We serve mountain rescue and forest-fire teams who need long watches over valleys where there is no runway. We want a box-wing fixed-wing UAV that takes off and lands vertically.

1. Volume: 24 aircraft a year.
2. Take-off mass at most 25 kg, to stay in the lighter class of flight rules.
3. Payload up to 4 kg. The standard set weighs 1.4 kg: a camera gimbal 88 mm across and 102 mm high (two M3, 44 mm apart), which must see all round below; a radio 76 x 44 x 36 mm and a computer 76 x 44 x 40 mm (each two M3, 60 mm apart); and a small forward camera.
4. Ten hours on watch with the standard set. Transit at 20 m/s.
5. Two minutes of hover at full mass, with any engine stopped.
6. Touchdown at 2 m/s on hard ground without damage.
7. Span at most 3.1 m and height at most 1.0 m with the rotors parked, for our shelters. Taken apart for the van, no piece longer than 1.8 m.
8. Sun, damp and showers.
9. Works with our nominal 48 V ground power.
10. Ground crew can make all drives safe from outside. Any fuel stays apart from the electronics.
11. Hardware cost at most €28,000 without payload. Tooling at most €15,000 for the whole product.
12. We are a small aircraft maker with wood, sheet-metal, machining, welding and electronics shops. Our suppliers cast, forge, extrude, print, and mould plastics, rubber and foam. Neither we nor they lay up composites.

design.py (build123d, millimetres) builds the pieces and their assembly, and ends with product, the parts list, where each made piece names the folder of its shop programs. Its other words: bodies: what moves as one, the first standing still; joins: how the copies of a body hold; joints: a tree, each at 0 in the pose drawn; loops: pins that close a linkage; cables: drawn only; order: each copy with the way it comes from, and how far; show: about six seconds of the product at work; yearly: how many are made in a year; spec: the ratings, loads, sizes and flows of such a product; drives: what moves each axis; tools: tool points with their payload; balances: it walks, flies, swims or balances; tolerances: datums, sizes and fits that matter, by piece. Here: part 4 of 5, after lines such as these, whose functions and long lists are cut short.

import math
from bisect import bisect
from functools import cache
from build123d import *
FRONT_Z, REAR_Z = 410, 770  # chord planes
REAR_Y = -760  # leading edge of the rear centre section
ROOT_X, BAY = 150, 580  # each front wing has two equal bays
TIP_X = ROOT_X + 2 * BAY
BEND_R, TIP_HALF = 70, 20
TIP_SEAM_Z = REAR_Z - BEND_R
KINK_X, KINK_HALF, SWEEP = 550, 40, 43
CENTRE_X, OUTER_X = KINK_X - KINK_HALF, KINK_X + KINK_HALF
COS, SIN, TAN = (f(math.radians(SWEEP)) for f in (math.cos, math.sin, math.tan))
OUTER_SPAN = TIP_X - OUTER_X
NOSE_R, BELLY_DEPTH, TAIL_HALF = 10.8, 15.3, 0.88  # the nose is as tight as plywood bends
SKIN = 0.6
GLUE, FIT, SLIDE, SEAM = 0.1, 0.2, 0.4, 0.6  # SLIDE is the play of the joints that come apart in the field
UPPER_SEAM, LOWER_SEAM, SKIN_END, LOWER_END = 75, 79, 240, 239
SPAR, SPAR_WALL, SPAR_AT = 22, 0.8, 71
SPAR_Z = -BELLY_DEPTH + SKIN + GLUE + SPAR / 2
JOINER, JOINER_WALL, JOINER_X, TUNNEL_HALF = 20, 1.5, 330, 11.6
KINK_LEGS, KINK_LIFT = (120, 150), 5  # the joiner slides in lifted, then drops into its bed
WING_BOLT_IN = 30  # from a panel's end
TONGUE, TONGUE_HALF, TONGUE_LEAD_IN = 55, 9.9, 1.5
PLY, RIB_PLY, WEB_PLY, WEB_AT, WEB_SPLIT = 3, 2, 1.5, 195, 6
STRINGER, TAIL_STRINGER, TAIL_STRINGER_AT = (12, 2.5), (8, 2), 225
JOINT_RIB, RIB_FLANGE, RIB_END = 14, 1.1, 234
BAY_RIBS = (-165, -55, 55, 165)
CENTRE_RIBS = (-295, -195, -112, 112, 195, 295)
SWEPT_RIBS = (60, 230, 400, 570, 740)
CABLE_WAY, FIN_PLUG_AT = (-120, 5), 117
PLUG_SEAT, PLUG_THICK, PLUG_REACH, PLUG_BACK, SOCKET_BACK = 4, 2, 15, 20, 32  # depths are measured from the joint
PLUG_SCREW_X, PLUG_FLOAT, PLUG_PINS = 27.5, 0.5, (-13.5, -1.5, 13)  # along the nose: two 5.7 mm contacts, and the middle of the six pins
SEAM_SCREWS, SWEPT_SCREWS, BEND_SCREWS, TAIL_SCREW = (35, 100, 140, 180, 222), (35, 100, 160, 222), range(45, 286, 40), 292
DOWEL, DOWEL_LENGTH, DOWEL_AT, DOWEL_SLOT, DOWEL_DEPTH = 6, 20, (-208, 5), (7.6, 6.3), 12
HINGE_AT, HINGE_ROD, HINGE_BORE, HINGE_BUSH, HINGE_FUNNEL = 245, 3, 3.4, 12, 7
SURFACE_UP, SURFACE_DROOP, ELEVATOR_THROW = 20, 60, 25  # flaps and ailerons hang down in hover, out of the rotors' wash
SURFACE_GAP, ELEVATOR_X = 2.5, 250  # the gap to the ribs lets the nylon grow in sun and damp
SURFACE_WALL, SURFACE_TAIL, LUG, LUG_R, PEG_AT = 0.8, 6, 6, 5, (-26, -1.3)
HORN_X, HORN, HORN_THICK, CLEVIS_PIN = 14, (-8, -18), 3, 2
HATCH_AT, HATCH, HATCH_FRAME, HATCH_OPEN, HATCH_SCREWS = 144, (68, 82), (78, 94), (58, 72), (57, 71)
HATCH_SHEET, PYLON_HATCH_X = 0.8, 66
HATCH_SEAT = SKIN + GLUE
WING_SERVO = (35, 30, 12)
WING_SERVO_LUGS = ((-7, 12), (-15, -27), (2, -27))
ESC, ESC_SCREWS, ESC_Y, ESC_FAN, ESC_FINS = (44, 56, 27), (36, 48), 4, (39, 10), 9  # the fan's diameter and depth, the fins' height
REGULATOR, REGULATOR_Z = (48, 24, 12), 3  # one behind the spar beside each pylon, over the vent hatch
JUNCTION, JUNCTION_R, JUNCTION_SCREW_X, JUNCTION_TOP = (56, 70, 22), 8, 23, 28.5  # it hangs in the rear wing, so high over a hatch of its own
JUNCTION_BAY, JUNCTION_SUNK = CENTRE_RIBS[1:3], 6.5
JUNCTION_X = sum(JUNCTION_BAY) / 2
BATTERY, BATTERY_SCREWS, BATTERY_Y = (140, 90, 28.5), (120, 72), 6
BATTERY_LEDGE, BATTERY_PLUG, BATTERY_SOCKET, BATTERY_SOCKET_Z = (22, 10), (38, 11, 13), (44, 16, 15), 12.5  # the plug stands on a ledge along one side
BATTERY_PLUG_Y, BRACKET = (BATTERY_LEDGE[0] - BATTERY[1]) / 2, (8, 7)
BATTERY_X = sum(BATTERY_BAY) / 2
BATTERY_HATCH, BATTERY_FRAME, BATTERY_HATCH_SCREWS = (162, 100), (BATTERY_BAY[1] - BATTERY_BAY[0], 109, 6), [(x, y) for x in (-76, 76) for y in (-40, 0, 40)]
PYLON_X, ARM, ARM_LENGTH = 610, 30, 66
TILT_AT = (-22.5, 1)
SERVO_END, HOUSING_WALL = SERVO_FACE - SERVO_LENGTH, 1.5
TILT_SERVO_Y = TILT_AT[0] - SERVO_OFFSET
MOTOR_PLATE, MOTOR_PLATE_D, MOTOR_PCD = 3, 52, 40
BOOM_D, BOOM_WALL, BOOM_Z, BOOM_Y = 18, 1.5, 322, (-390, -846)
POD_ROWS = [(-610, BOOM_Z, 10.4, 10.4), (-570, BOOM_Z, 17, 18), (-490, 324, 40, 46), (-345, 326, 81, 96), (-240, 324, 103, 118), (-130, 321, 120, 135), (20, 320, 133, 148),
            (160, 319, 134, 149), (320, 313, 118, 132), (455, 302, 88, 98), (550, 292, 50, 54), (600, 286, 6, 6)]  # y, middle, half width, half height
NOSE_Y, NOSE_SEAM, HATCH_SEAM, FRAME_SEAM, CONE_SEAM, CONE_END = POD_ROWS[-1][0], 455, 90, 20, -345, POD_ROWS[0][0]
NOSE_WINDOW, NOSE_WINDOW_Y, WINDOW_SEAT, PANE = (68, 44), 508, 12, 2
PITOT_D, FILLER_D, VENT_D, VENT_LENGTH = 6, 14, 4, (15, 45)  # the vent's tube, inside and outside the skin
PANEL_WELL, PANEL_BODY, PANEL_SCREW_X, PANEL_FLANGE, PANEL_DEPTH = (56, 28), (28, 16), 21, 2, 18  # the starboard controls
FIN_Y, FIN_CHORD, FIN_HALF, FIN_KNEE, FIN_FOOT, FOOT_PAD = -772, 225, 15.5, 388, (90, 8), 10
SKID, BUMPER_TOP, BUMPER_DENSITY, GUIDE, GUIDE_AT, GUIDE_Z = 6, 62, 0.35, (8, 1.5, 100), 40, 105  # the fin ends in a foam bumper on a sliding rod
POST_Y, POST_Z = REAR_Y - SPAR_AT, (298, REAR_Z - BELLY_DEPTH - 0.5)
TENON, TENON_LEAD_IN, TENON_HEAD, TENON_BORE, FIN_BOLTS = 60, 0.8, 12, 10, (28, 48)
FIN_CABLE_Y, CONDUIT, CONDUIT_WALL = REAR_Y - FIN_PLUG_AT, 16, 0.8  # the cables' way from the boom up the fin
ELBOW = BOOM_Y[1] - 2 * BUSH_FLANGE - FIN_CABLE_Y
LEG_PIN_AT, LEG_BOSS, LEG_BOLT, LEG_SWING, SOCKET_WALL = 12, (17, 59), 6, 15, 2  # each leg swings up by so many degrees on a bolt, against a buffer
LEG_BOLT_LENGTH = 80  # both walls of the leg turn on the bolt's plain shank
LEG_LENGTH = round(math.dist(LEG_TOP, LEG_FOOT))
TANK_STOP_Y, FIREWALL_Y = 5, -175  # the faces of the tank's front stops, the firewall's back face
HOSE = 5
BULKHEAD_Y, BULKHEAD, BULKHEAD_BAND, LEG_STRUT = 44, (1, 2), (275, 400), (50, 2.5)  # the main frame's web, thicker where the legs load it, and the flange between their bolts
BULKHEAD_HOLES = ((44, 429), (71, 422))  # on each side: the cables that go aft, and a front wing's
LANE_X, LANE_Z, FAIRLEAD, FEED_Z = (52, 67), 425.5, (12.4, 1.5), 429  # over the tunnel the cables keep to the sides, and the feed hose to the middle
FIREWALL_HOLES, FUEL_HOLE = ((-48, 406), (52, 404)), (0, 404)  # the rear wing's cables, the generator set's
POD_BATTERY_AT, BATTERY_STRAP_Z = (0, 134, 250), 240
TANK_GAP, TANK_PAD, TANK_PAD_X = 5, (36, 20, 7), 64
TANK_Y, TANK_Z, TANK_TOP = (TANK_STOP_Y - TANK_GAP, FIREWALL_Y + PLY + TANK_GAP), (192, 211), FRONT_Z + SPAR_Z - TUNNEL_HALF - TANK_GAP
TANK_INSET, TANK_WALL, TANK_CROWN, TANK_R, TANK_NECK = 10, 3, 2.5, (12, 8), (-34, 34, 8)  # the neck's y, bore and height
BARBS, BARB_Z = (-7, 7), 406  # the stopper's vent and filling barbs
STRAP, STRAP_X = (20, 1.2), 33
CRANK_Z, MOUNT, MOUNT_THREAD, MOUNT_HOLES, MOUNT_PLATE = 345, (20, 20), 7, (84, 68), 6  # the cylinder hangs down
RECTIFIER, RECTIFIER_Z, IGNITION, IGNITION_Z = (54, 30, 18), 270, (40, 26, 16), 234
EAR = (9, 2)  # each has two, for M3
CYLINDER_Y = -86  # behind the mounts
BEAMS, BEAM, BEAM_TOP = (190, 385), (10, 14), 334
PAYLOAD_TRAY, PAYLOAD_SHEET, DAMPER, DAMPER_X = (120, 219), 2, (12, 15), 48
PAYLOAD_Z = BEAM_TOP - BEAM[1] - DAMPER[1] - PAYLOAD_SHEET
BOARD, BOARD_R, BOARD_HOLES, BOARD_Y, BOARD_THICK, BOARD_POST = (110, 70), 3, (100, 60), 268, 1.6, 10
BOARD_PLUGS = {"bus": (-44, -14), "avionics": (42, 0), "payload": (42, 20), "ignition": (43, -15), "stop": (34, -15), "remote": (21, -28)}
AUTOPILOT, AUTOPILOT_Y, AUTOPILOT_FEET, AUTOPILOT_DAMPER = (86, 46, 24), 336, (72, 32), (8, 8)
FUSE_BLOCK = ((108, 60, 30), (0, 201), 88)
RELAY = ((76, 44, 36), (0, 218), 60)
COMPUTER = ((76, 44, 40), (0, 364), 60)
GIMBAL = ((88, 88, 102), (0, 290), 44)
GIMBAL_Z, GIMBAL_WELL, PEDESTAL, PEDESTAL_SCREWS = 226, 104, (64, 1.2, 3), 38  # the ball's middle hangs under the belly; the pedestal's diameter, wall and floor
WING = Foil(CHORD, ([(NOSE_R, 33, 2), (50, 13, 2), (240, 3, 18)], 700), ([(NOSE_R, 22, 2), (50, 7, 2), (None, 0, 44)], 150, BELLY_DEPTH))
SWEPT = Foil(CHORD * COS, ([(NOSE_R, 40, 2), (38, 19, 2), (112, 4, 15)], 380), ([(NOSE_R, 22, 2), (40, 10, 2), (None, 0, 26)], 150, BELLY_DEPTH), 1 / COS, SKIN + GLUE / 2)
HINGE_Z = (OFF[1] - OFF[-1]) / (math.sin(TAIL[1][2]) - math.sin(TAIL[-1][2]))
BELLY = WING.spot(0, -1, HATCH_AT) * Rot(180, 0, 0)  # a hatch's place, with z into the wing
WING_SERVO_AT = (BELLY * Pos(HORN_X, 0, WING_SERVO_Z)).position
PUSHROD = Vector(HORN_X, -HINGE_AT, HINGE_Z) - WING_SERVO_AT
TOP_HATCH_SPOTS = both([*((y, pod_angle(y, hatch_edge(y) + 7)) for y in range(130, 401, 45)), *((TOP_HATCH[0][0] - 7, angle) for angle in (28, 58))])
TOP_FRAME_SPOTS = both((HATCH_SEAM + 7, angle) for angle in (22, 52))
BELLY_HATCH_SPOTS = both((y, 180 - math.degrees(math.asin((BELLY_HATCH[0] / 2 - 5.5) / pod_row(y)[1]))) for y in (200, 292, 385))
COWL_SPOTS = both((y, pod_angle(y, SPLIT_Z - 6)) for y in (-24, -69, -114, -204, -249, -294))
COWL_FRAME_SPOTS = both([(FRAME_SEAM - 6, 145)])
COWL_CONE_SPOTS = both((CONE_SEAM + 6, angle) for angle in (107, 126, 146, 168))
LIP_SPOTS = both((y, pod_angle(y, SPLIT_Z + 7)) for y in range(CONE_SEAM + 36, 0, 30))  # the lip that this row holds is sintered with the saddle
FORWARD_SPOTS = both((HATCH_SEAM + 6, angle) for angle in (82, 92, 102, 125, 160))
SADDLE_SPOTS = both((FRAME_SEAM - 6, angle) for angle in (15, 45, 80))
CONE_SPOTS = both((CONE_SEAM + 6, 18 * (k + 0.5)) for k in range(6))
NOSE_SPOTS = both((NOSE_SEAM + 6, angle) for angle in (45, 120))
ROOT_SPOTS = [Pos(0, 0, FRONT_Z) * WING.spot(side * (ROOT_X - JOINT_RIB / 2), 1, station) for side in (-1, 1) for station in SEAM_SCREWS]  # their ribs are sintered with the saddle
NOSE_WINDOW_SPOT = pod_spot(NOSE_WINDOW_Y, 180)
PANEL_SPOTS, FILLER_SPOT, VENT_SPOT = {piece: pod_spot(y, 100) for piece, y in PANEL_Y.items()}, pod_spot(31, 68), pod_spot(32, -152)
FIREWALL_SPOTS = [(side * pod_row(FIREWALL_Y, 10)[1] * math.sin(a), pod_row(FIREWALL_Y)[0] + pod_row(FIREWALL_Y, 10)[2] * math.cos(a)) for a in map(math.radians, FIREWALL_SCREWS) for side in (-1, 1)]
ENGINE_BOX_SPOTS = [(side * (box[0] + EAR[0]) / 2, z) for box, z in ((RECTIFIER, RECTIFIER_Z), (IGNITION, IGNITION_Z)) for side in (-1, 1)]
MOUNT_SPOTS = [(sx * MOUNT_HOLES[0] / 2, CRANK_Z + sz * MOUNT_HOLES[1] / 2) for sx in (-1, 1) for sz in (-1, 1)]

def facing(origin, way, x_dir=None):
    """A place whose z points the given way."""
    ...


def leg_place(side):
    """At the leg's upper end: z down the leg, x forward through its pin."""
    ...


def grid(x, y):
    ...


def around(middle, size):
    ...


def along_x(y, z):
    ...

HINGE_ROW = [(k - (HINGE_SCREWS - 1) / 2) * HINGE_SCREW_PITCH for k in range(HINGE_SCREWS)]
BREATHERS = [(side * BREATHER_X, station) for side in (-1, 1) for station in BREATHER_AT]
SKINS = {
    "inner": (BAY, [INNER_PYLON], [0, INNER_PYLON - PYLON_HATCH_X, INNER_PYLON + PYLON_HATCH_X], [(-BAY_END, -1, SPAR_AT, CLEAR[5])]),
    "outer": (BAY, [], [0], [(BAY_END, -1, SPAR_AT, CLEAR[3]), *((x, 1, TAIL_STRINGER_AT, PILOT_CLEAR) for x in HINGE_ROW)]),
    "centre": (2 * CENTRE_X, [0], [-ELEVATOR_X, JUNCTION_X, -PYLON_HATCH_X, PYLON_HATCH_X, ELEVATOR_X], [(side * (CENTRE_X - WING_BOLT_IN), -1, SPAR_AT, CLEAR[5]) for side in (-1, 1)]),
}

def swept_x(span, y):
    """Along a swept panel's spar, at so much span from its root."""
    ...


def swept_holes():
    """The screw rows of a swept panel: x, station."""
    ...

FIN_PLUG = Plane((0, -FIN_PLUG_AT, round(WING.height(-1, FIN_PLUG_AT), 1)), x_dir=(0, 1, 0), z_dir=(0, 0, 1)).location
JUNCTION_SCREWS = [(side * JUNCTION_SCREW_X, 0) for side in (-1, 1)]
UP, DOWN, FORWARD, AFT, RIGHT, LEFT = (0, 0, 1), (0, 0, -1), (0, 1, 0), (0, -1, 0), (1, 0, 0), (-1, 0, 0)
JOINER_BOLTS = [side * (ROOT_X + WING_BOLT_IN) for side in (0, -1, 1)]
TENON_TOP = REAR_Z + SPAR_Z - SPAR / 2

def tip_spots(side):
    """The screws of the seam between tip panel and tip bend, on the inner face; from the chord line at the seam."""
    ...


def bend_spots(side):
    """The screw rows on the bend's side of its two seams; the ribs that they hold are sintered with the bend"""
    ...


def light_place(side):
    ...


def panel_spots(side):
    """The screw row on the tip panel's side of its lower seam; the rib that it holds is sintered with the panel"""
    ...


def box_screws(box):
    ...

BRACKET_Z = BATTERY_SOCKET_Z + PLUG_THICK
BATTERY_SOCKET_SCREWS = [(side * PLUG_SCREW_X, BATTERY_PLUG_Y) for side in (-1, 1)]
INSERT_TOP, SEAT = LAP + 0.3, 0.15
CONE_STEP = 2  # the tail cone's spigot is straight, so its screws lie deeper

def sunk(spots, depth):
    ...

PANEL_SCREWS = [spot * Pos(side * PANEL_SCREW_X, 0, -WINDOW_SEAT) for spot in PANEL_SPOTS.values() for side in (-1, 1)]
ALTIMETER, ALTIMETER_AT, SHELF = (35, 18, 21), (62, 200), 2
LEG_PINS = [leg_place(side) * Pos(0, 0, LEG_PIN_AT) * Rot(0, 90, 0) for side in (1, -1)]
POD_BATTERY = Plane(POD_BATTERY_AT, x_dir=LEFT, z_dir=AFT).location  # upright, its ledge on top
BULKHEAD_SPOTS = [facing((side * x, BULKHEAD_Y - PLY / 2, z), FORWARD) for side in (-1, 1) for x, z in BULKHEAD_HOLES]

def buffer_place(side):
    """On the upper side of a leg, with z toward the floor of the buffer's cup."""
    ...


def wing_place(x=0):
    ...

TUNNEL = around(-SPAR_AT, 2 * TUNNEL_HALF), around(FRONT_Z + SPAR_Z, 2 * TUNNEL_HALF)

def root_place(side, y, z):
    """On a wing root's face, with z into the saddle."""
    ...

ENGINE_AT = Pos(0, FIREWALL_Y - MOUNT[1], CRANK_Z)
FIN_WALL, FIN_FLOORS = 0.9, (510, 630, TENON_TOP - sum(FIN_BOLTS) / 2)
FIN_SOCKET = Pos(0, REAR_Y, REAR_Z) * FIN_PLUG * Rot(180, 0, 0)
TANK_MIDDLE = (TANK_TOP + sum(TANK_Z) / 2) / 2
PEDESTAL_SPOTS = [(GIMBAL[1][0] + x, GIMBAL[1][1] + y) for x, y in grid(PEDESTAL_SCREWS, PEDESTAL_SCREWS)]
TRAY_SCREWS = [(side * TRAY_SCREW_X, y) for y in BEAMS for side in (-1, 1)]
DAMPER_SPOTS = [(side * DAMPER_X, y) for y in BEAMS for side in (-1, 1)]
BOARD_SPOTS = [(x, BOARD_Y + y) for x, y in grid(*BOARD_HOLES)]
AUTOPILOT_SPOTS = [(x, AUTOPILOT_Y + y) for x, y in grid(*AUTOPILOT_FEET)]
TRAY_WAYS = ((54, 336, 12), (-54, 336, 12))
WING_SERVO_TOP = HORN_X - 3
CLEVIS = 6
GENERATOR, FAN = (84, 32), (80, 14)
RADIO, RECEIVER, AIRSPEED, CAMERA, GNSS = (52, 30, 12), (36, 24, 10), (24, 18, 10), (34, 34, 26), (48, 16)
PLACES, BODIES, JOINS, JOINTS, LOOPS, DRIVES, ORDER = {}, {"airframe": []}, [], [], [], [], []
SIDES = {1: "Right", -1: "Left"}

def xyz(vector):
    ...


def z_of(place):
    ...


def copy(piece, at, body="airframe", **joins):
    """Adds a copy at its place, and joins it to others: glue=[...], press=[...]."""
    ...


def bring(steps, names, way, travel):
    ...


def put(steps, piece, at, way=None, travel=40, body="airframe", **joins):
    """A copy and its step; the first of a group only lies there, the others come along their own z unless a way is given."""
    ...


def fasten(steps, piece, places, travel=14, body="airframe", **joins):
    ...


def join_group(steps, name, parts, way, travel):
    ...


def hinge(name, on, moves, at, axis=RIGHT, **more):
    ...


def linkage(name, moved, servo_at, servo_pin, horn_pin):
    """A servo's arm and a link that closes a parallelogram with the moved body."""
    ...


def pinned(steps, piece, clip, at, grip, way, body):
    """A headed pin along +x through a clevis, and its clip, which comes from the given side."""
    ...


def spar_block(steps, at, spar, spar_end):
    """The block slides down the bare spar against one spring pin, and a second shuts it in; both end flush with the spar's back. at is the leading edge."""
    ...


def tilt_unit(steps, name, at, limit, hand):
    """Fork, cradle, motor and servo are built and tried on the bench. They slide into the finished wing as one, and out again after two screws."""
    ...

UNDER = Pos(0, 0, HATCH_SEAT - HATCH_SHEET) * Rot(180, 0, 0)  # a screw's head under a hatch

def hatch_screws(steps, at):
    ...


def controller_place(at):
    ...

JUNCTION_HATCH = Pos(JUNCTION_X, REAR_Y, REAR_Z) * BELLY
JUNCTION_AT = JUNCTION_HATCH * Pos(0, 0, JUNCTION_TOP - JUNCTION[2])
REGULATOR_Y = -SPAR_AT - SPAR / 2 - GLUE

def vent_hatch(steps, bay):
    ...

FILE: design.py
def pylon_hatches(steps, name, at, spar):
    """The regulator goes in first, through the vent hatch's opening, and sticks to the spar on heat-conducting tape."""
    regulator = copy("Wing regulator", at * facing((-PYLON_HATCH_X, REGULATOR_Y, REGULATOR_Z), AFT), glue=[spar])
    steps.append({"put": [regulator], "path": [[0, -50, 0], [0, 0, -45]]})
    parts, bay = [], at * Pos(PYLON_HATCH_X, 0) * BELLY
    put(parts, "Controller hatch", bay)
    put(parts, "Motor controller", controller_place(at))
    fasten(parts, "Case screw, thread lock", [bay * Pos(x, y + ESC_Y) * UNDER for x, y in grid(*ESC_SCREWS)])
    join_group(steps, f"{name} controller", parts, -z_of(bay), 40)
    hatch_screws(steps, bay)
    vent_hatch(steps, at * Pos(-PYLON_HATCH_X, 0) * BELLY)


def battery_socket(steps, battery):
    put(steps, "Battery socket", battery, -z_of(battery))
    fasten(steps, "Skin screw", [battery * Pos(x, y, BATTERY_SOCKET_Z) * Rot(180, 0, 0) for x, y in BATTERY_SOCKET_SCREWS])


def half_connector(steps, piece, at):
    put(steps, piece, at, -z_of(at))
    fasten(steps, "Skin screw", [at * Pos(side * PLUG_SCREW_X, 0, PLUG_SEAT - PLUG_THICK) * Rot(180, 0, 0) for side in (-1, 1)])


BATTERY_BAYS = [Pos(side * BATTERY_X, REAR_Y, REAR_Z) * BELLY * Pos(0, BATTERY_Y) for side in SIDES]


def surface(steps, name, kind, at, throw):
    """A flap, aileron or elevator between its ribs; at is the leading edge ahead of its middle."""
    parts, axis = [], at * Pos(0, -HINGE_AT, HINGE_Z)
    horn = put(parts, f"{kind} horn half", axis, body=name)
    peg = put(parts, "Peg", axis * along_x(*PEG_AT) * Pos(0, 0, -DOWEL_LENGTH / 2), LEFT, 30, name, glue=[horn])
    put(parts, f"{kind} plain half", axis, LEFT, 30, name, glue=[horn, peg])
    join_group(steps, name, parts, AFT, 100)
    hinge(name, "airframe", name, axis.position, range=throw)


def surface_drive(steps, name, at):
    parts, bay, arm = [], at * BELLY, at * Pos(WING_SERVO_AT)
    put(parts, "Servo hatch", bay)
    servo = [copy("Wing servo", bay), copy("Wing servo arm", arm, f"{name} servo arm")]
    bring(parts, servo, z_of(bay), 30)
    fasten(parts, "Lug screw, thread lock", [bay * Pos(x, y) * UNDER for x, y in WING_SERVO_LUGS])
    join_group(steps, f"{name} servo", parts, -z_of(bay), 40)
    hatch_screws(steps, bay)
    pins = [arm * Pos(0, *HORN), arm * Pos(0, *HORN) * Pos(PUSHROD)]
    put(steps, "Pushrod", pins[0] * Rot(-math.degrees(math.atan2(PUSHROD.Z, -PUSHROD.Y)), 0, 0), DOWN, 20, f"{name} link")
    for pin in pins:
        pinned(steps, "Clevis pin", "Clevis clip", pin, CLEVIS, DOWN, f"{name} link")
    linkage(name, name, arm.position, pins[0].position, pins[1].position)
    DRIVES.append({"joint": name, "by": servo, "rated": 0.75, "peak": 2.2, "speed": 600, "brake": False})


def straight_bay(steps, at, spar, bay, side, ribs, lugs, names):
    """Ribs, web and stringers on the spar, then the skins; at is the leading edge at the bay's middle. Gives the joint ribs."""
    length, _, hatches, _ = SKINS[bay]
    ends = [put(steps, "Root rib" if bay == "inner" and end != side else "Joint rib", at * Pos(end * (length - JOINT_RIB) / 2, 0), UP, 45, glue=[spar]) for end in (-side, side)]
    formers = [put(steps, "Wing rib", at * Pos(x, 0), UP, 45, glue=[spar]) for x in ribs]
    rear = put(steps, f"{names[0]} web", at * Pos(0, -WEB_AT), UP, 45, glue=formers)
    for x in lugs:
        put(steps, "Hinge lug", at * Pos(x, -HINGE_AT, HINGE_Z), AFT, 30, glue=[rear])
    stringers = [(names[0], UPPER_SEAM)] + [("Tail", TAIL_STRINGER_AT)] * (bay == "outer")
    strips = [put(steps, f"{name} stringer", at * WING.spot(0, 1, station, SKIN + GLUE), glue=formers) for name, station in stringers]
    mounts = [put(steps, "Plug mount", at, DOWN, glue=[spar, rear])] if bay == "centre" else []
    parts = []
    lower = put(parts, f"{names[1]} lower skin", at, glue=[*ends, *formers, spar, rear, *mounts])
    for x in hatches:
        put(parts, "Hatch frame", at * Pos(side * x, 0) * BELLY, glue=[lower])
    for place, beside in zip(BATTERY_BAYS * (bay == "centre"), ([formers[-1], ends[1]], [formers[0], ends[0]])):
        frame = put(parts, "Battery frame", place, glue=[lower, rear, *beside])
        fasten(parts, "Insert", [place * Pos(x, y, HATCH_SEAT) * Rot(180, 0, 0) for x, y in BATTERY_HATCH_SCREWS], press=[frame])
    join_group(steps, lower.lower(), parts, DOWN, 40)
    if bay == "centre":
        parts = []
        mount = put(parts, "Junction mount", JUNCTION_HATCH, glue=formers[1:3])
        fasten(parts, "Insert", [JUNCTION_HATCH * Pos(x, y, JUNCTION_TOP) * Rot(180, 0, 0) for x, y in JUNCTION_SCREWS], press=[mount])
        join_group(steps, "junction mount", parts, UP, 20)
        parts = []
        upper = put(parts, "Centre upper skin", at, glue=[*ends, *formers, *strips, rear, mount])
        for place in (at * WING.spot(x, 1, station) for x, station in BREATHERS):
            put(parts, "Breather", place, -z_of(place), 10, glue=[upper])
        join_group(steps, upper.lower(), parts, UP, 40)
    else:
        put(steps, f"{bay.title()} upper skin", at, UP, glue=[*ends, *formers, *strips, rear])
    put(steps, f"{names[2]} nose skin", at, FORWARD, 130, glue=[*ends, *formers, strips[0], spar])
    fasten(steps, "Skin screw", [at * WING.spot(end * (length - JOINT_RIB) / 2, 1, station) for end in (-1, 1) for station in (*SEAM_SCREWS, TAIL_SCREW)])
    fasten(steps, "Skin screw", [at * WING.spot(x, 1, TAIL_STRINGER_AT) for x in HINGE_ROW if bay == "outer"])
    return ends


def dowel_at(at):
    return at * along_x(*DOWEL_AT) * Pos(0, 0, -DOWEL_LENGTH / 2)


def under_spar(at):
    return at * facing((0, -SPAR_AT, -BELLY_DEPTH), DOWN)


def front_wing(side):
    hand, name, out, steps = SIDES[side], SIDES[side].lower(), (side, 0, 0), []
    pylon, inner, outer = (wing_place(side * x) for x in (PYLON_X, ROOT_X + BAY / 2, TIP_X - BAY / 2))
    spar = put(steps, f"{hand} front spar", wing_place(side * (ROOT_X + BAY)) * Pos(0, -SPAR_AT, SPAR_Z))
    spar_block(steps, pylon, spar, out)
    ribs = straight_bay(steps, inner, spar, "inner", side, [side * x for x in BAY_RIBS[:3]], [0], ("Front", f"{hand} inner", f"{hand} inner"))
    ribs += straight_bay(steps, outer, spar, "outer", side, BAY_RIBS, [0], ("Front", "Outer", f"{hand} outer"))
    put(steps, "Dowel", dowel_at(wing_place(side * ROOT_X)), (-side, 0, 0), glue=[ribs[0]])
    put(steps, "Dowel", dowel_at(wing_place(side * TIP_X)), out, glue=[ribs[3]])
    half_connector(steps, "Wing plug", root_place(side, *CABLE_WAY) * Rot(180, 0, 0))
    surfaces = ((f"{name} flap", inner), (f"{name} aileron", outer))
    for what, middle in surfaces:
        surface(steps, what, "Flap", middle, [-SURFACE_UP, SURFACE_DROOP])
    put(steps, "Front hinge rod", wing_place(side * (ROOT_X + BAY)) * along_x(-HINGE_AT, HINGE_Z), out, 2 * BAY + 10)  # shut in between saddle and tip panel
    for what, middle in surfaces:
        surface_drive(steps, what, middle)
    tilt_unit(steps, name, pylon, 99, SIDES[-side])
    pylon_hatches(steps, name, pylon, spar)
    join_group(ORDER, f"{name} front wing", steps, out, 200)
    put(ORDER, "Wing bolt, thread lock", under_spar(wing_place(side * (ROOT_X + WING_BOLT_IN))))
    steps, tip = [], wing_place(side * TIP_X)
    panel = put(steps, f"{hand} tip panel", tip)
    put(steps, "Insert", tip * facing((-side * WING_BOLT_IN, -SPAR_AT, SPAR_Z - TONGUE_HALF), DOWN), press=[panel])
    put(steps, "Navigation light", tip * light_place(side), glue=[panel])
    fasten(steps, "Skin screw", [tip * spot for spot in panel_spots(side)])
    join_group(ORDER, f"{name} tip", steps, out, 70)
    put(ORDER, "Hatch screw", under_spar(wing_place(side * (TIP_X - WING_BOLT_IN))))


def tip_screws(side):
    return [Pos(side * (TIP_X + BEND_R), 0, TIP_SEAM_Z) * spot for spot in tip_spots(side)]


def swept_panel(steps, side):
    hand, parts = SIDES[side], []
    at = Pos(side * OUTER_X, REAR_Y + KINK_HALF * TAN, REAR_Z) * Rot(0, 0, side * SWEEP)
    along, middle = (side * COS, SIN, 0), OUTER_SPAN / 2
    kink = put(parts, f"{hand} kink fairing", Pos(side * CENTRE_X, REAR_Y, REAR_Z))
    joiner = copy("Kink joiner", Pos(side * KINK_X, REAR_Y - SPAR_AT, REAR_Z + SPAR_Z) * Rot(0, 90 - 90 * side, 0), glue=[kink])
    parts.append({"put": [joiner], "path": [[0, 0, KINK_LIFT], [side * 220, 0, 0]]})
    spar = put(parts, "Swept spar", at * Pos(side * swept_x(middle, -SPAR_AT * COS), -SPAR_AT * COS, SPAR_Z), along, 140, glue=[joiner])
    bend = put(parts, f"{hand} tip bend", Pos(side * TIP_X, 0, REAR_Z), along, 90, glue=[spar])
    fasten(parts, "Insert", [spot * Pos(0, 0, -1.6) for spot in tip_screws(side)], press=[bend])
    formers = [put(parts, "Swept rib", at * Pos(side * x, 0), UP, 45, glue=[spar]) for x in SWEPT_RIBS]
    rear = put(parts, "Swept web", at * Pos(0, -WEB_AT * COS) * Rot(0, 0, 90 - 90 * side), UP, 45, glue=formers)
    strip = put(parts, "Swept stringer", at * SWEPT.spot(side * swept_x(middle, -UPPER_SEAM * COS), 1, UPPER_SEAM * COS, SKIN + GLUE), glue=formers)
    lower = put(parts, f"{hand} swept lower skin", at, DOWN, glue=[kink, bend, spar, rear, *formers])
    put(parts, f"{hand} swept upper skin", at, UP, glue=[kink, bend, rear, strip, lower, *formers])
    put(parts, f"{hand} swept nose skin", at, (0, 1, 0), 110, glue=[kink, bend, strip, spar, *formers])
    fasten(parts, "Skin screw", [at * SWEPT.spot(side * x, 1, station) for x, station in swept_holes()] + [Pos(side * TIP_X, 0, REAR_Z) * spot for spot in bend_spots(side)])
    join_group(steps, f"{hand.lower()} swept panel", parts, (side, 0, 0), 115)
    put(steps, "Wing bolt, thread lock", under_spar(Pos(side * (CENTRE_X - WING_BOLT_IN), REAR_Y, REAR_Z)))


def rear_wing():
    steps, at = [], Pos(0, REAR_Y, REAR_Z)
    spar = put(steps, "Centre spar", at * Pos(0, -SPAR_AT, SPAR_Z))
    spar_block(steps, at, spar, RIGHT)
    ends = straight_bay(steps, at, spar, "centre", 1, CENTRE_RIBS, [-ELEVATOR_X, 0, ELEVATOR_X], ("Centre",) * 3)
    for side, end in zip((-1, 1), ends):
        put(steps, "Dowel", dowel_at(at * Pos(side * CENTRE_X, 0)), (side, 0, 0), glue=[end])
    half_connector(steps, "Wing plug", at * FIN_PLUG)
    put(steps, "Fin tenon", Pos(0, POST_Y, TENON_TOP), DOWN)
    put(steps, "Tenon screw, thread lock", facing((0, POST_Y, TENON_TOP - TENON_HEAD), DOWN), travel=80)
    elevators = [(f"{hand.lower()} elevator", at * Pos(side * ELEVATOR_X, 0)) for side, hand in SIDES.items()]
    for name, middle in elevators:
        surface(steps, name, "Elevator", middle, [-ELEVATOR_THROW, ELEVATOR_THROW])
    put(steps, "Rear hinge rod", at * along_x(-HINGE_AT, HINGE_Z), RIGHT, 2 * CENTRE_X + 10)  # shut in between the kink fairings
    for name, middle in elevators:
        surface_drive(steps, name, middle)
    tilt_unit(steps, "rear", at, 95, "Right")
    pylon_hatches(steps, "rear", at, spar)
    for bay in BATTERY_BAYS:
        battery_socket(steps, bay * Pos(0, 0, HATCH_SEAT))
    put(steps, "Battery junction", JUNCTION_AT, -z_of(JUNCTION_AT))  # it stays in the wing: its leads are bolted on from below, with its lid off
    fasten(steps, "Junction screw", [JUNCTION_AT * Pos(x, y, JUNCTION_SUNK) * Rot(180, 0, 0) for x, y in JUNCTION_SCREWS], 35)
    vent_hatch(steps, JUNCTION_HATCH)
    for side in SIDES:
        swept_panel(steps, side)
    join_group(ORDER, "rear wing", steps, UP, 80)
    fasten(ORDER, "Frame bolt, thread lock", [facing((side * SPAR / 2, POST_Y, TENON_TOP - drop), (side, 0, 0)) for drop in FIN_BOLTS for side in SIDES])
    fasten(ORDER, "Hatch screw", tip_screws(1) + tip_screws(-1))


HERE = Location()


def inserts(steps, shell, spots):
    fasten(steps, "Insert", sunk(spots, INSERT_TOP), press=[shell])


def tank_pads(steps, holder, y, z, way):
    fasten(steps, "Tank pad", [facing((side * TANK_PAD_X, y, z), way) for side in SIDES], glue=[holder])


def centre_pod():
    frame = put(ORDER, "Main frame", HERE)
    inserts(ORDER, frame, TOP_FRAME_SPOTS + COWL_FRAME_SPOTS)
    for side, pin in zip(SIDES, LEG_PINS):
        at, cup = leg_place(side), buffer_place(side)
        ORDER.append({"put": [copy("Leg buffer", cup, glue=[frame])], "path": [xyz(z_of(cup) * -21), xyz(z_of(at) * 100)]})
        leg = put(ORDER, "Leg", at, travel=170)
        put(ORDER, "Leg foot", at * Pos(0, 0, LEG_LENGTH), press=[leg])
        put(ORDER, "Leg bolt", pin * Pos(0, 0, -LEG_BOSS[1] / 2) * Rot(180, 0, 0), travel=LEG_BOLT_LENGTH + 10)  # its head lies toward the tank
        put(ORDER, "Lock nut", pin * Pos(0, 0, LEG_BOSS[1] / 2), travel=30)
    fasten(ORDER, "Grommet", BULKHEAD_SPOTS, snap=[frame])
    tank_pads(ORDER, frame, TANK_STOP_Y, TANK_MIDDLE, AFT)
    put(ORDER, "Laser altimeter", facing((0, *ALTIMETER_AT), DOWN), FORWARD, 100, glue=[frame])
    battery_socket(ORDER, POD_BATTERY)
    put(ORDER, "Fuel valve", FILLER_SPOT, glue=[frame])
    put(ORDER, "Vent nipple", VENT_SPOT, glue=[frame])


def aft_pod():
    """The pod's shells are bonded over their spigots; the screws hold them while the epoxy cures, and stay."""
    steps, parts = [], []
    saddle = put(steps, "Saddle", HERE, glue=["Main frame-1"])
    inserts(steps, saddle, COWL_SPOTS)
    fasten(steps, "Insert", [facing((x, FIREWALL_Y, z), FORWARD) for x, z in FIREWALL_SPOTS], press=[saddle])
    wall = copy("Firewall", HERE)
    steps.append({"put": [wall], "path": [[0, 30, 0], [0, 0, -280]]})
    fasten(steps, "Box screw, thread lock", [facing((x, FIREWALL_Y + PLY, z), FORWARD) for x, z in FIREWALL_SPOTS])
    middle = wing_place() * Pos(0, -SPAR_AT, SPAR_Z)
    joiner = put(parts, "Root joiner", middle)
    for x in JOINER_BOLTS:
        put(parts, "Barrel nut", middle * Pos(x, 0), FORWARD, glue=[joiner])
    fasten(parts, "Joiner tip", [middle * facing((side * JOINER_X, 0, 0), (side, 0, 0)) for side in SIDES], glue=[joiner])
    join_group(steps, "root joiner", parts, RIGHT, JOINER_X + ROOT_X + 20)
    put(steps, "Wing bolt, thread lock", middle * facing((0, 0, -TUNNEL_HALF), DOWN))  # the joiner's one fixed point
    for piece, z in (("Rectifier", RECTIFIER_Z), ("Ignition unit", IGNITION_Z)):
        put(steps, piece, facing((0, FIREWALL_Y, z), AFT), travel=200)
    fasten(steps, "Anchor nut", [facing((x, FIREWALL_Y + PLY, z), FORWARD) for x, z in ENGINE_BOX_SPOTS], glue=[wall])
    fasten(steps, "Box screw, thread lock", [facing((x, FIREWALL_Y - EAR[1], z), AFT) for x, z in ENGINE_BOX_SPOTS])
    for piece, spots in (("Grommet", FIREWALL_HOLES), ("Hose grommet", [FUEL_HOLE])):
        fasten(steps, piece, [facing((x, FIREWALL_Y, z), FORWARD) for x, z in spots], snap=[wall])
    for side in SIDES:
        half_connector(steps, "Wing socket", root_place(side, *CABLE_WAY))
    tank_pads(steps, wall, FIREWALL_Y + PLY, TANK_MIDDLE, FORWARD)
    tank_pads(steps, saddle, -SPAR_AT, TUNNEL[1][0], DOWN)
    join_group(ORDER, "saddle", steps, AFT, 60)
    fasten(ORDER, "Skin screw", SADDLE_SPOTS + LIP_SPOTS + ROOT_SPOTS)
    parts = []
    cone = put(parts, "Tail cone", HERE, glue=[saddle])
    inserts(parts, cone, sunk(COWL_CONE_SPOTS, CONE_STEP))
    join_group(ORDER, "tail cone", parts, AFT, 40)
    fasten(ORDER, "Skin screw", sunk(CONE_SPOTS, SEAT))
    parts = []
    boom = put(parts, "Boom", facing((0, BOOM_Y[0], BOOM_Z), AFT), glue=[cone])
    for y, way in zip(BOOM_Y, (AFT, FORWARD)):
        put(parts, "Boom bush", facing((0, y, BOOM_Z), way), -Vector(way), 15, glue=[boom])
    join_group(ORDER, "boom", parts, AFT, 260)
    parts, foot, at = [], [], Pos(0, FIN_Y, 0)
    lower = put(parts, "Lower fin", at, glue=[boom])
    skid = put(foot, "Fin foot", at)
    put(foot, "Fin guide", at * Pos(0, -GUIDE_AT, SKID), glue=[skid])
    put(foot, "Fin bumper", at, UP, 110, glue=[skid, lower])
    join_group(parts, "fin foot", foot, DOWN, 60)
    put(parts, "Fin post", Plane((0, POST_Y, sum(POST_Z) / 2), x_dir=UP, z_dir=LEFT).location, UP, 100, glue=[lower, boom])
    put(parts, "Upper fin", at, UP, 380, glue=[lower])  # free to grow along the post
    join_group(ORDER, "fin", parts, AFT, 90)
    half_connector(ORDER, "Wing socket", FIN_SOCKET)  # its cables are drawn down the conduit and through the boom on a cord


TRAY_TOP = BEAM_TOP + PLY
BOARD_Z = TRAY_TOP + BOARD_POST
TAPED = {"Satellite receiver": (0, 392, 1), "Telemetry radio": (0, 314, -1), "Control receiver": (0, 356, -1), "Airspeed sensor": (-40, 402, 1)}


def flat(spots, z, way=UP):
    return [facing((x, y, z), way) for x, y in spots]


def forward_pod():
    steps, parts = [], []
    shell = put(steps, "Forward shell", HERE, glue=["Main frame-1"])
    inserts(steps, shell, TOP_HATCH_SPOTS + BELLY_HATCH_SPOTS)
    fasten(steps, "Insert", flat(TRAY_SCREWS, BEAM_TOP) + flat(DAMPER_SPOTS, BEAM_TOP - BEAM[1], DOWN), press=[shell])
    fasten(steps, "Insert", PANEL_SCREWS, press=[shell])
    for piece, spot in PANEL_SPOTS.items():
        put(steps, piece, spot * Pos(0, 0, -WINDOW_SEAT))
    fasten(steps, "Case screw, thread lock", sunk(PANEL_SCREWS, -PANEL_FLANGE))
    join_group(ORDER, "forward shell", steps, FORWARD, 40)
    fasten(ORDER, "Skin screw", FORWARD_SPOTS)
    nose = put(parts, "Nose", HERE)
    put(parts, "Nose pane", NOSE_WINDOW_SPOT * Pos(0, 0, -WINDOW_SEAT), glue=[nose])
    put(parts, "Nose camera", NOSE_WINDOW_SPOT * Pos(0, 0, -WINDOW_SEAT - 1.6) * Rot(180, 0, 0), travel=10, glue=[nose])
    put(parts, "Pitot port", facing((0, NOSE_Y, POD_ROWS[-1][1]), AFT), travel=160, glue=[nose])
    join_group(ORDER, "nose", parts, FORWARD, 40)
    fasten(ORDER, "Skin screw", NOSE_SPOTS)

    parts = []
    tray = put(parts, "Avionics tray", HERE)
    put(parts, "Fuse block", Pos(*FUSE_BLOCK[1], TRAY_TOP))
    fasten(parts, "Box screw, thread lock", flat(box_screws(FUSE_BLOCK), BEAM_TOP, DOWN))
    fasten(parts, "Board post", flat(BOARD_SPOTS, TRAY_TOP))
    fasten(parts, "Box screw, thread lock", flat(BOARD_SPOTS, BEAM_TOP, DOWN))
    put(parts, "Power board", Pos(0, BOARD_Y, BOARD_Z))
    fasten(parts, "Case screw, thread lock", flat(BOARD_SPOTS, BOARD_Z + BOARD_THICK))
    feet = fasten(parts, "Autopilot damper", flat(AUTOPILOT_SPOTS, TRAY_TOP), glue=[tray])
    put(parts, "Autopilot", Pos(0, AUTOPILOT_Y, TRAY_TOP + AUTOPILOT_DAMPER[1]), glue=feet)
    for piece, (x, y, side) in TAPED.items():
        put(parts, piece, facing((x, y, TRAY_TOP if side > 0 else BEAM_TOP), (0, 0, side)), glue=[tray])
    join_group(ORDER, "avionics", parts, UP, 150)
    fasten(ORDER, "Box screw, thread lock", flat(TRAY_SCREWS, TRAY_TOP))

    parts = []
    for at in flat(DAMPER_SPOTS, PAYLOAD_Z + PAYLOAD_SHEET):
        put(ORDER, "Payload damper", at, DOWN, 150)
    put(parts, "Payload tray", HERE)
    for piece, box in (("Relay radio", RELAY), ("Mission computer", COMPUTER)):
        put(parts, piece, facing((*box[1], PAYLOAD_Z), DOWN))
        fasten(parts, "Case screw, thread lock", flat(box_screws(box), PAYLOAD_Z + PAYLOAD_SHEET))
    steps = []
    pedestal = put(steps, "Gimbal pedestal", Pos(*GIMBAL[1], GIMBAL_Z))
    fasten(steps, "Insert", flat(PEDESTAL_SPOTS, PAYLOAD_Z), press=[pedestal])
    put(steps, "Sensor gimbal", facing((*GIMBAL[1], GIMBAL_Z), DOWN))
    fasten(steps, "Hatch screw", flat(box_screws(GIMBAL), GIMBAL_Z + PEDESTAL[2]), 90)  # thread lock would crack the gimbal's plastic
    join_group(parts, "gimbal", steps, DOWN, 50)
    fasten(parts, "Box screw, thread lock", flat(PEDESTAL_SPOTS, PAYLOAD_Z + PAYLOAD_SHEET))
    join_group(ORDER, "payload", parts, DOWN, 150)
    fasten(ORDER, "Box screw, thread lock", flat(DAMPER_SPOTS, PAYLOAD_Z, DOWN))

def close_pod():
    """What is changed in service goes in last: from below the generator set, then the tank, whose bay gives a driver room for the set's bolts; and the batteries."""
    parts = [{"put": [copy(piece, ENGINE_AT) for piece in ("Engine", "Generator", "Engine shroud")]}]
    for x, z in MOUNT_SPOTS:
        put(parts, "Engine mount", facing((x, FIREWALL_Y, z), AFT), FORWARD, 14)
    ORDER.extend([{"group": "generator set", "steps": parts}, {"put": ["@generator set"], "path": [[0, -6, 0], [0, 0, -230]]}])
    fasten(ORDER, "Frame bolt, thread lock", [facing((x, FIREWALL_Y + PLY, z), FORWARD) for x, z in MOUNT_SPOTS])
    parts = []
    tank = put(parts, "Fuel tank", HERE)
    put(parts, "Tank stopper", Pos(0, TANK_NECK[0], TANK_TOP + TANK_NECK[2]), travel=205, press=[tank])
    join_group(ORDER, "tank", parts, DOWN, 250)
    for side in SIDES:
        ORDER.append({"put": [copy("Tank strap", Pos(side * STRAP_X, 0), tie=[tank, "Saddle-1"])], "in_place": "tied"})
    battery = copy("Battery", POD_BATTERY)  # lowered through the top hatch, and pushed aft into its socket
    ORDER.append({"put": [battery], "path": [[0, 20, 0], [0, 0, 290]]})
    ORDER.append({"put": [copy("Battery strap", Pos(0, 0, BATTERY_STRAP_Z), tie=[battery, "Main frame-1"])], "in_place": "tied"})
    put(ORDER, "Engine cowl", HERE, DOWN, 140)
    put(ORDER, "Belly hatch", HERE, DOWN, 100)
    ORDER.append({"put": [copy("Hatch gasket", HERE, glue=["Forward shell-1", "Main frame-1"])], "in_place": "wound"})
    put(ORDER, "Top hatch", HERE, UP, 140)
    fasten(ORDER, "Hatch screw", sunk(COWL_SPOTS + COWL_FRAME_SPOTS + COWL_CONE_SPOTS + BELLY_HATCH_SPOTS + TOP_HATCH_SPOTS + TOP_FRAME_SPOTS, SEAT))
    for hand, bay in zip(SIDES.values(), BATTERY_BAYS):
        parts = []
        put(parts, "Battery hatch", bay)
        put(parts, "Battery", bay * Pos(0, 0, HATCH_SEAT))
        fasten(parts, "Battery screw", [bay * Pos(x, y) * UNDER for x, y in grid(*BATTERY_SCREWS)])
        join_group(ORDER, f"{hand.lower()} battery", parts, -z_of(bay), 40)
        fasten(ORDER, "Hatch screw", [bay * Pos(x, y) * UNDER for x, y in BATTERY_HATCH_SCREWS])


centre_pod()
aft_pod()
forward_pod()
front_wing(1)
front_wing(-1)
rear_wing()
close_pod()


# ================================================================ cables
# Outside diameters of thin-walled wire for 200 C: 8, 4 and 1.5 mm2; then a wing's loom (two cores of 0.5 mm2 and four of 0.25), and a lead (three cores of 0.38 mm2, or four of 0.25)
POWER_WIRE, GENERATOR_WIRE, SMALL_WIRE, LOOM, LEAD = 5, 3.5, 2.5, 4.5, 3
CABLE_BEND = 3  # diameters
POLES = ((-1, "red"), (1, "black"))
FEED = ((POWER_WIRE, "red"), (POWER_WIRE, "black"), (LOOM, "black"))  # what goes to each wing, in the order of its connector's pins


def cable(d, colour, corners, radius=0, moving=(0, "")):
    """Straight from corner to corner, and round at each. The last so many corners ride on a moving body."""
    corners = [Vector(corner) for corner in corners]
    ways = [(b - a).normalized() for a, b in zip(corners, corners[1:])]
    through = []
    for k, (corner, before, after) in enumerate(zip(corners, [ways[0], *ways], [*ways, ways[-1]])):
        body = moving[1] if k >= len(corners) - moving[0] else "airframe"
        reach = (radius or CABLE_BEND * d) * (after - before).length / (after + before).length
        through += [[body, xyz(corner - before * reach), xyz(before)], [body, xyz(corner + after * reach), xyz(after)]][:1 + (reach > 0.1)]
    return {"d": d, "finish": f"{colour} rubber", "through": through}


def beside(corners, offset):
    """The corners of a cable that is tied alongside; offset is square to the first stretch."""
    corners, offset = [Vector(corner) for corner in corners], Vector(offset)
    ways = [(b - a).normalized() for a, b in zip(corners, corners[1:])]
    moved = []
    for corner, before, after in zip(corners, [ways[0], *ways], [*ways, ways[-1]]):
        mitre = (before + after).normalized()
        moved.append(corner + offset - before * (offset.dot(mitre) / before.dot(mitre)))
        offset -= mitre * (2 * offset.dot(mitre))
    return moved


def pair(d, corners, across):
    return [cable(d, colour, beside(corners, Vector(across) * (k * (d + 0.5) / 2))) for k, colour in POLES]


def lead(*corners, d=LEAD):
    return cable(d, "black", corners)


def on(place, *corners):
    return [(place * Pos(corner)).position for corner in corners]


BOARD_TOP, UNDER_TRAY = BOARD_Z + BOARD_THICK, BEAM_TOP - 8
FUSE_X, FUSE_Y, FUSE_Z = FUSE_BLOCK[0][0] / 2, around(FUSE_BLOCK[1][1], FUSE_BLOCK[0][1]), TRAY_TOP + FUSE_BLOCK[0][2] / 2
ESC_LEAD_Z, ESC_FEED_Y = 10.5, -155  # the controllers' leads, over the chord plane
LEAD_Y, LOOM_Y = -104, -108  # their lanes through the ribs' middle windows
BATTERY_LEAD_Z = BRACKET_Z + BRACKET[1] + 3  # a battery socket's leads leave over its brackets
# A phase's y and z: over the spar, down the fork's well, under the pin, and in a hump that the tilt draws out
PHASE_WAY = [(-47, 15), (-41, -8.5), (-13.5, -8.5), (-4.8, 8), (19.5, 8), (19.5, -30), (TILT_AT[0] + ARM_LENGTH + MOTOR_PLATE, -30)]


def board_plug(name, rise):
    """Up from a plug of the power board."""
    x, y = BOARD_PLUGS[name]
    return [(x, BOARD_Y + y, BOARD_TOP), (x, BOARD_Y + y, BOARD_TOP + rise)]


def autopilot_plug(side, y, rise):
    """Down into a socket of the autopilot."""
    return [(32 * side, AUTOPILOT_Y + y, TRAY_TOP + AUTOPILOT_DAMPER[1] + 10 + up) for up in (rise, 0)]


def panel_plug(piece, y, reach):
    return on(PANEL_SPOTS[piece], (0, y, -WINDOW_SEAT - PANEL_DEPTH), (0, y, -WINDOW_SEAT - PANEL_DEPTH - reach))


def lane(side, outer):
    """From over the tunnel through the bulkhead to the fuse block's side, wide of the way by which the pod's battery lifts out."""
    (x, z), wide = BULKHEAD_HOLES[outer], (84, 98)[outer]
    y, low = ((FUSE_Y[0] + 10, FUSE_Z + 7), (FUSE_Y[0] + 33, FUSE_Z - 3))[outer]
    corners = [(LANE_X[outer], -SPAR_AT, LANE_Z), (LANE_X[outer], -20, LANE_Z), (x, BULKHEAD_Y - 24, z), (x, BULKHEAD_Y + 24, z), (wide, 116, low + 36), (wide, y, low), (FUSE_X, y, low)]
    return [(side * x, y, z) for x, y, z in corners]


def from_regulator(pylon, x, z, y=LEAD_Y):
    """Out of a plug on the regulator's back."""
    return [(pylon - PYLON_HATCH_X + x, at, z) for at in (REGULATOR_Y - REGULATOR[2], y)]


def to_servo(x):
    """Aft into the wing servo at x, with slack for its hatch to come down."""
    middle = x + WING_SERVO_TOP - WING_SERVO[0] / 2
    return [(middle, LEAD_Y, -3), (middle, 7.5 - HATCH_AT, -5)]


def pylon_cables(name, at):
    """The motor's phases, and the regulator's leads to the controller and to the tilt servo."""
    face, end = PYLON_HATCH_X - ESC[0] / 2, SERVO_END - 10
    ways = [[(face, -y, ESC_LEAD_Z + 1), (x + 22, -y, ESC_LEAD_Z + 1), (x, -SPAR_AT - 4, PHASE_WAY[0][1]), *((x, *corner) for corner in PHASE_WAY)] for x, y in ((5.5, 118), (0, 124), (-5.5, 130))]
    return [*(cable(POWER_WIRE, "black", on(at, *way), moving=(5, f"{name} cradle")) for way in ways),
            lead(*on(at, *from_regulator(0, 20, 9, -141), (face - 12, -141, ESC_LEAD_Z), (face, -141, ESC_LEAD_Z))),
            lead(*on(at, (SERVO_END, TILT_SERVO_Y, 7), (end, TILT_SERVO_Y, 7), (end, -60, 11), (end, REGULATOR_Y - 6, 11), (-PYLON_HATCH_X - REGULATOR[0] / 2, REGULATOR_Y - 6, 11)))]


def front_cables(side):
    """From the fuse block to the root's socket, and from the plug through the ribs' windows. The controller's pair hangs in a bow, so that its hatch can come down."""
    wing, pylon, z = wing_place(), side * PYLON_X, CABLE_WAY[1]
    socket, plug, controller = side * (ROOT_X - SOCKET_BACK), side * (ROOT_X + PLUG_BACK), pylon + PYLON_HATCH_X - side * ESC[0] / 2
    flap, aileron, tip, light = side * (ROOT_X + BAY / 2), side * (TIP_X - BAY / 2), side * TIP_X, wing_place(side * TIP_X) * light_place(side)
    pins, cables = [CABLE_WAY[0] + pin for pin in PLUG_PINS], []
    for (d, colour), y, (across, up) in zip(FEED, pins, ((-1.5, 2.7), (-1.5, -2.7), (2.8, 0))):
        way = beside(lane(side, 1), (side * across, 0, up))[::-1]
        cables.append(cable(d, colour, [*way[:-1], (way[-1].X, y, way[-1].Z), *on(wing, (socket - side * 18, y, z), (socket, y, z))]))
    bow = [(side * (ROOT_X + BAY / 2 + x), ESC_FEED_Y + y, ESC_LEAD_Z) for x, y in ((-185, 0), (-42, 0), (0, 32), (42, 0))]
    for (k, colour), y in zip(POLES, pins):
        way = beside([*bow, (controller, ESC_FEED_Y, ESC_LEAD_Z)], (0, k * 2.75, 0))
        cables.append(cable(POWER_WIRE, colour, on(wing, (plug, y, z), (plug + side * 15, y, z), *way)))
    return [*cables, *pylon_cables(SIDES[side].lower(), wing_place(pylon)),
            lead(*on(wing, (plug, pins[2], z), (plug + side * 15, pins[2], z), (plug + side * 45, LOOM_Y, 2), *from_regulator(pylon, -side * 14, 2, LOOM_Y)[::-1]), d=LOOM),
            *(lead(*on(wing, *from_regulator(pylon, way * side * 5, -3), *to_servo(x))) for way, x in ((-1, flap), (1, aileron))),
            lead(*on(wing, *from_regulator(pylon, side * 14, 2), (tip - side * 110, LEAD_Y, 2), (tip - side * 30, *CABLE_WAY), (tip + side * 16, *CABLE_WAY)), *on(light, (0, 0, -18), (0, 0, -7)))]


def trunk_cables():
    """The rear wing's pair and loom come down the fin, run straight through the boom's bushes, and pass the engine's hood to port."""
    (x, z), top = FIREWALL_HOLES[0], (FIN_SOCKET * Pos(0, 0, SOCKET_BACK)).position.Z
    way = [(0, FIN_CABLE_Y, FIN_FLOORS[1] + 15), (0, FIN_CABLE_Y, BOOM_Z), (0, BOOM_Y[0] + 32, BOOM_Z), (-55, -322, 380), (-58, -240, 392), (x, FIREWALL_Y - 20, z), (x, FIREWALL_Y + 22, z),
           (-LANE_X[0], -SPAR_AT - 24, LANE_Z), *lane(-1, 0)[1:]]
    return [cable(d, colour, [(0, FIN_CABLE_Y + pin, top), (0, FIN_CABLE_Y + pin, top - 25), *beside(way, offset)], ELBOW)
            for (d, colour), pin, offset in zip(FEED, PLUG_PINS, ((-2.8, -1.4, 0), (2.8, -1.4, 0), (0, 2.7, 0)))]


def battery_cables(battery, side, onward):
    """A socket's pair and its lead, which carries CAN, thermistor and the main switch's line; onward gives the corners of the middle one."""
    way = [*on(battery, *((side * x, BATTERY_PLUG_Y, BATTERY_LEAD_Z) for x in (BATTERY_SOCKET[0] / 2, PLUG_SCREW_X + 14))), *onward]
    return [cable(d, colour, beside(way, Plane(battery).y_dir * y)) for d, colour, y in ((POWER_WIRE, "red", 5.2), (POWER_WIRE, "black", 0), (LEAD, "black", -4.7))]


def rear_cables():
    """Plug, junction, regulator and battery sockets are all fixed in the wing, so only the controller's pair needs a bow."""
    at, face, (left, right) = Pos(0, REAR_Y, REAR_Z), PYLON_HATCH_X - ESC[0] / 2, around(JUNCTION_X, JUNCTION[0])
    back, rib = FIN_PLUG.position.Z + PLUG_BACK, CENTRE_RIBS[-1]
    *poles, loom = [[(0, pin - FIN_PLUG_AT, back + rise) for rise in (0, 15.1)] for pin in PLUG_PINS]
    packs = [[(rib + 12, -176, 6), (20, -176, 6), (right + 35, -165, 6), (right, -165, 6)], [(-rib - 12, -176, 6), (-rib + 70, -176, 6), (left - 25, -165, 6), (left, -165, 6)]]
    return [*(cable(POWER_WIRE, colour, on(at, *way, (-22, way[1][1], way[1][2]), (right + 30, y, 4), (right, y, 4))) for (_, colour), way, y in zip(POLES, poles, (-128, -122))),
            lead(*on(at, *loom, (-22, LOOM_Y, loom[1][2]), *from_regulator(0, -2, 11, LOOM_Y - 3)[::-1]), d=LOOM),
            *pair(POWER_WIRE, on(at, (right, -149, 6), (right + 30, -149, 6), (-50, -152, ESC_LEAD_Z), (-12, -164, 16), (face - 20, ESC_FEED_Y, ESC_LEAD_Z), (face, ESC_FEED_Y, ESC_LEAD_Z)), FORWARD),
            *(each for bay, side, onward in zip(BATTERY_BAYS, (-1, 1), packs) for each in battery_cables(bay * Pos(0, 0, HATCH_SEAT), side, on(at, *onward))),
            lead(*on(at, *from_regulator(0, -19, 3, -117), (right, -117, 3))),  # the batteries' lines, from the junction
            *pylon_cables("rear", at),
            lead(*on(at, *from_regulator(0, -8, -3), *to_servo(-ELEVATOR_X))),
            lead(*on(at, (REGULATOR[0] / 2 - PYLON_HATCH_X, REGULATOR_Y - 6, 0), (30, REGULATOR_Y - 6, 0), (90, LEAD_Y, -3), *to_servo(ELEVATOR_X)))]


def supply_cables():
    bus, y, flank = board_plug("bus", 13)[::-1], FUSE_Y[1] - 9, -BATTERY[0] / 2 - 16
    _, socket_y, socket_z = on(POD_BATTERY, (0, BATTERY_PLUG_Y, BATTERY_LEAD_Z))[0]

    def to_fuses(x, y, z):
        return [(x, y, z), (FUSE_X, y, z)]

    return [*pair(SMALL_WIRE, [(bus[0][0], FUSE_Y[1], bus[0][2]), *bus], RIGHT),
            *battery_cables(POD_BATTERY, 1, [(flank, socket_y, socket_z), (flank, y, socket_z), (flank, y, FUSE_Z - 3), (-FUSE_X, y, FUSE_Z - 3)]),
            lead(*panel_plug("Charge socket", 0, 16), (90, 290, FUSE_Z - 10), (90, y + 30, FUSE_Z + 9), *to_fuses(90, y, FUSE_Z + 9), d=4.5),
            lead(*panel_plug("Arming plug", 0, 16), *to_fuses(80, y - 5, FUSE_Z - 6)),
            lead(*panel_plug("Stop switch", -3, 16), (76, y + 25, FUSE_Z - 6), *to_fuses(70, y + 3, FUSE_Z - 6)),
            lead(*panel_plug("Stop switch", 3, 10), (80, 272, BOARD_TOP + 28), (50, 272, BOARD_TOP + 28), *board_plug("stop", 28)[::-1]),
            lead(*autopilot_plug(-1, -14, 18)[::-1], (-20, FUSE_Y[1] + 14, FUSE_Z + 12), (-20, FUSE_Y[1], FUSE_Z + 12))]  # the CAN bus, which the fuse block passes on to the looms


def engine_cables():
    (x, z), engine, box_y = FIREWALL_HOLES[1], ENGINE_AT.position.Y + CYLINDER_Y, FIREWALL_Y - 16
    neck_y, neck_top, flank = TANK_NECK[0], TANK_TOP + TANK_NECK[2], MOUNT_HOLES[0] / 2 + MOUNT[0] + 6
    vent, filling = ([(barb, neck_y + 16, BARB_Z), (barb, TANK_STOP_Y + 4, BARB_Z)] for barb in BARBS)

    def forward(across, up):
        return beside(lane(1, 0), (across, 0, up))[1:]

    def down_to(box, box_z, across, up):
        way = [(LANE_X[0], -SPAR_AT, LANE_Z), (LANE_X[0], -SPAR_AT - 24, LANE_Z), (x, FIREWALL_Y + 20, z), (x, box_y, z), (flank, box_y, z - 28), (flank, box_y, RECTIFIER_Z + 20),
               (flank, box_y + 6, box_z), (box[0] / 2, box_y + 6, box_z)]
        return beside(way, (across, 0, up))[1:]

    return [
        *(cable(d, colour, [*forward(*offset)[::-1], *down_to(RECTIFIER, RECTIFIER_Z, *offset)])  # the generator's pair, and the bus to its controller
          for d, colour, offset in ((GENERATOR_WIRE, "red", (-2, -2)), (GENERATOR_WIRE, "black", (2, -2)), (LEAD, "black", (-2, 2)))),
        lead(*board_plug("ignition", 44), (82, 200, BOARD_TOP + 44), *forward(2, 2)[3::-1], *down_to(IGNITION, IGNITION_Z, 2, 2)),
        lead((0, FIREWALL_Y - RECTIFIER[2], RECTIFIER_Z), (0, FIREWALL_Y - 40, RECTIFIER_Z), (0, FIREWALL_Y - 40, CRANK_Z - GENERATOR[0] / 2), d=6.5),  # the generator's phases
        lead((0, FIREWALL_Y - IGNITION[2], IGNITION_Z + 4), (0, engine + 6, IGNITION_Z + 4), d=5),  # spark plug
        lead((-12, FIREWALL_Y - IGNITION[2], IGNITION_Z), (-12, FIREWALL_Y - 36, IGNITION_Z), (-12, FIREWALL_Y - 36, CRANK_Z - 40)),  # crank sensor
        lead((-RECTIFIER[0] / 2, FIREWALL_Y - 12, RECTIFIER_Z + 8), (-56, FIREWALL_Y - 12, RECTIFIER_Z + 8), (-56, engine - 28, RECTIFIER_Z + 8), (-56, engine - 28, CRANK_Z - 50)),  # throttle servo
        lead((17.5, neck_y - 3, neck_top + 3), (17.5, neck_y - 3, LANE_Z), *forward(0, 5.2)[1:4], (90, 200, BOARD_TOP + 54), *autopilot_plug(1, 0, 44)),  # fuel level
        cable(HOSE, "yellow", [(0, neck_y, neck_top + 16), (0, neck_y, FEED_Z), (0, -SPAR_AT - 24, FEED_Z), (0, FIREWALL_Y + 24, FUEL_HOLE[1]), (0, FIREWALL_Y - 18, FUEL_HOLE[1]),
                               (-30, FIREWALL_Y - 38, CRANK_Z + 41), (-60, FIREWALL_Y - 40, CRANK_Z + 10), (-60, engine + 46, CRANK_Z - 30), (-60, engine + 16, CRANK_Z - 30)]),  # feed
        cable(HOSE, "yellow", [*filling, *on(FILLER_SPOT, (0, 0, -46), (0, 0, -24))]),
        cable(HOSE, "yellow", [*vent, (BARBS[0], TANK_STOP_Y + 4, 280), *on(VENT_SPOT, (0, 0, -50), (0, 0, -VENT_LENGTH[0]))])]


def avionics_cables():
    """Each sensor and radio has a lead of its own to the autopilot."""
    (right_x, way_y, _), (left_x, _, _) = TRAY_WAYS
    (_, radio_y, _), (_, receiver_y, _), (airspeed_x, airspeed_y, _) = (TAPED[piece] for piece in ("Telemetry radio", "Control receiver", "Airspeed sensor"))
    gimbal_y, over_tray, camera, airspeed_z = GIMBAL[1][1], PAYLOAD_Z + 10, -WINDOW_SEAT - 1.6 - CAMERA[2], TRAY_TOP + AIRSPEED[2] / 2

    def down_port(dy, y, box):
        return [(-AUTOPILOT[0] / 2, way_y + dy, 352), (left_x - 1, way_y + dy, 352), (left_x - 1, way_y + dy, UNDER_TRAY), (-box[0] / 2 - 10, y, UNDER_TRAY), (-box[0] / 2, y, UNDER_TRAY)]

    return [
        lead(*board_plug("avionics", 28), *autopilot_plug(1, -14, 18)),
        lead(*board_plug("payload", 20), (72, gimbal_y, BOARD_TOP + 20), (72, gimbal_y, over_tray + 4), (3, gimbal_y, over_tray + 4), (3, gimbal_y, GIMBAL_Z), d=4),  # the payload's supply, at the gimbal
        *(lead((-2, gimbal_y + 3 * way, GIMBAL_Z), (-2, gimbal_y + 3 * way, over_tray), (-2, y, over_tray), (-2, y, PAYLOAD_Z)) for way, y in ((1, COMPUTER[1][1] - 18), (-1, RELAY[1][1] + 18))),
        lead((0, COMPUTER[1][1] + COMPUTER[0][1] / 2, PAYLOAD_Z - 12), (0, COMPUTER[1][1] + 60, PAYLOAD_Z - 12), *on(NOSE_WINDOW_SPOT, (0, 0, camera - 20), (0, 0, camera))),
        lead(*autopilot_plug(1, 14, 16)[::-1], (76, AUTOPILOT_Y + 14, 371), (76, AUTOPILOT_Y + 14, PAYLOAD_Z - 12), (COMPUTER[0][0] / 2, AUTOPILOT_Y + 14, PAYLOAD_Z - 12)),  # the payload's data, at the computer
        lead((0, AUTOPILOT_Y + AUTOPILOT[1] / 2, 348), (0, TAPED["Satellite receiver"][1] - GNSS[0] / 2, 348)),
        lead(*down_port(2, receiver_y - 4, RECEIVER)),
        lead(*down_port(-2, radio_y + 8, RADIO)),
        lead((RECEIVER[0] / 2, receiver_y - 8, UNDER_TRAY), (right_x - 24, receiver_y - 8, UNDER_TRAY), (right_x, way_y, UNDER_TRAY - 2), (right_x, way_y, BOARD_TOP + 36), *board_plug("remote", 36)[::-1]),
        lead((airspeed_x, airspeed_y - AIRSPEED[1] / 2, airspeed_z), (airspeed_x, AUTOPILOT_Y + 40, airspeed_z), (airspeed_x, AUTOPILOT_Y + 40, 373), *autopilot_plug(-1, 14, 18)),
        lead((0, ALTIMETER_AT[0] + ALTIMETER[1] / 2, 190), (0, POD_BATTERY_AT[1] + 20, 190), (-74, 190, 240), (-74, AUTOPILOT_Y - 40, 310), (-74, AUTOPILOT_Y, 371), *autopilot_plug(-1, 0, 16)),
        cable(4, "clear", [(airspeed_x, airspeed_y + AIRSPEED[1] / 2, airspeed_z), (airspeed_x, NOSE_SEAM - 15, airspeed_z), (0, NOSE_Y - 50, POD_ROWS[-1][1]), (0, NOSE_Y - 24, POD_ROWS[-1][1])])]  # pitot tube


# ================================================================ the pieces
PAINT, ANODISED = "#a3b5c6 paint", "#a3b5c6 anodised aluminium"
AL7075, AL6061 = "aluminium 7075-T6", "aluminium 6061-T6"
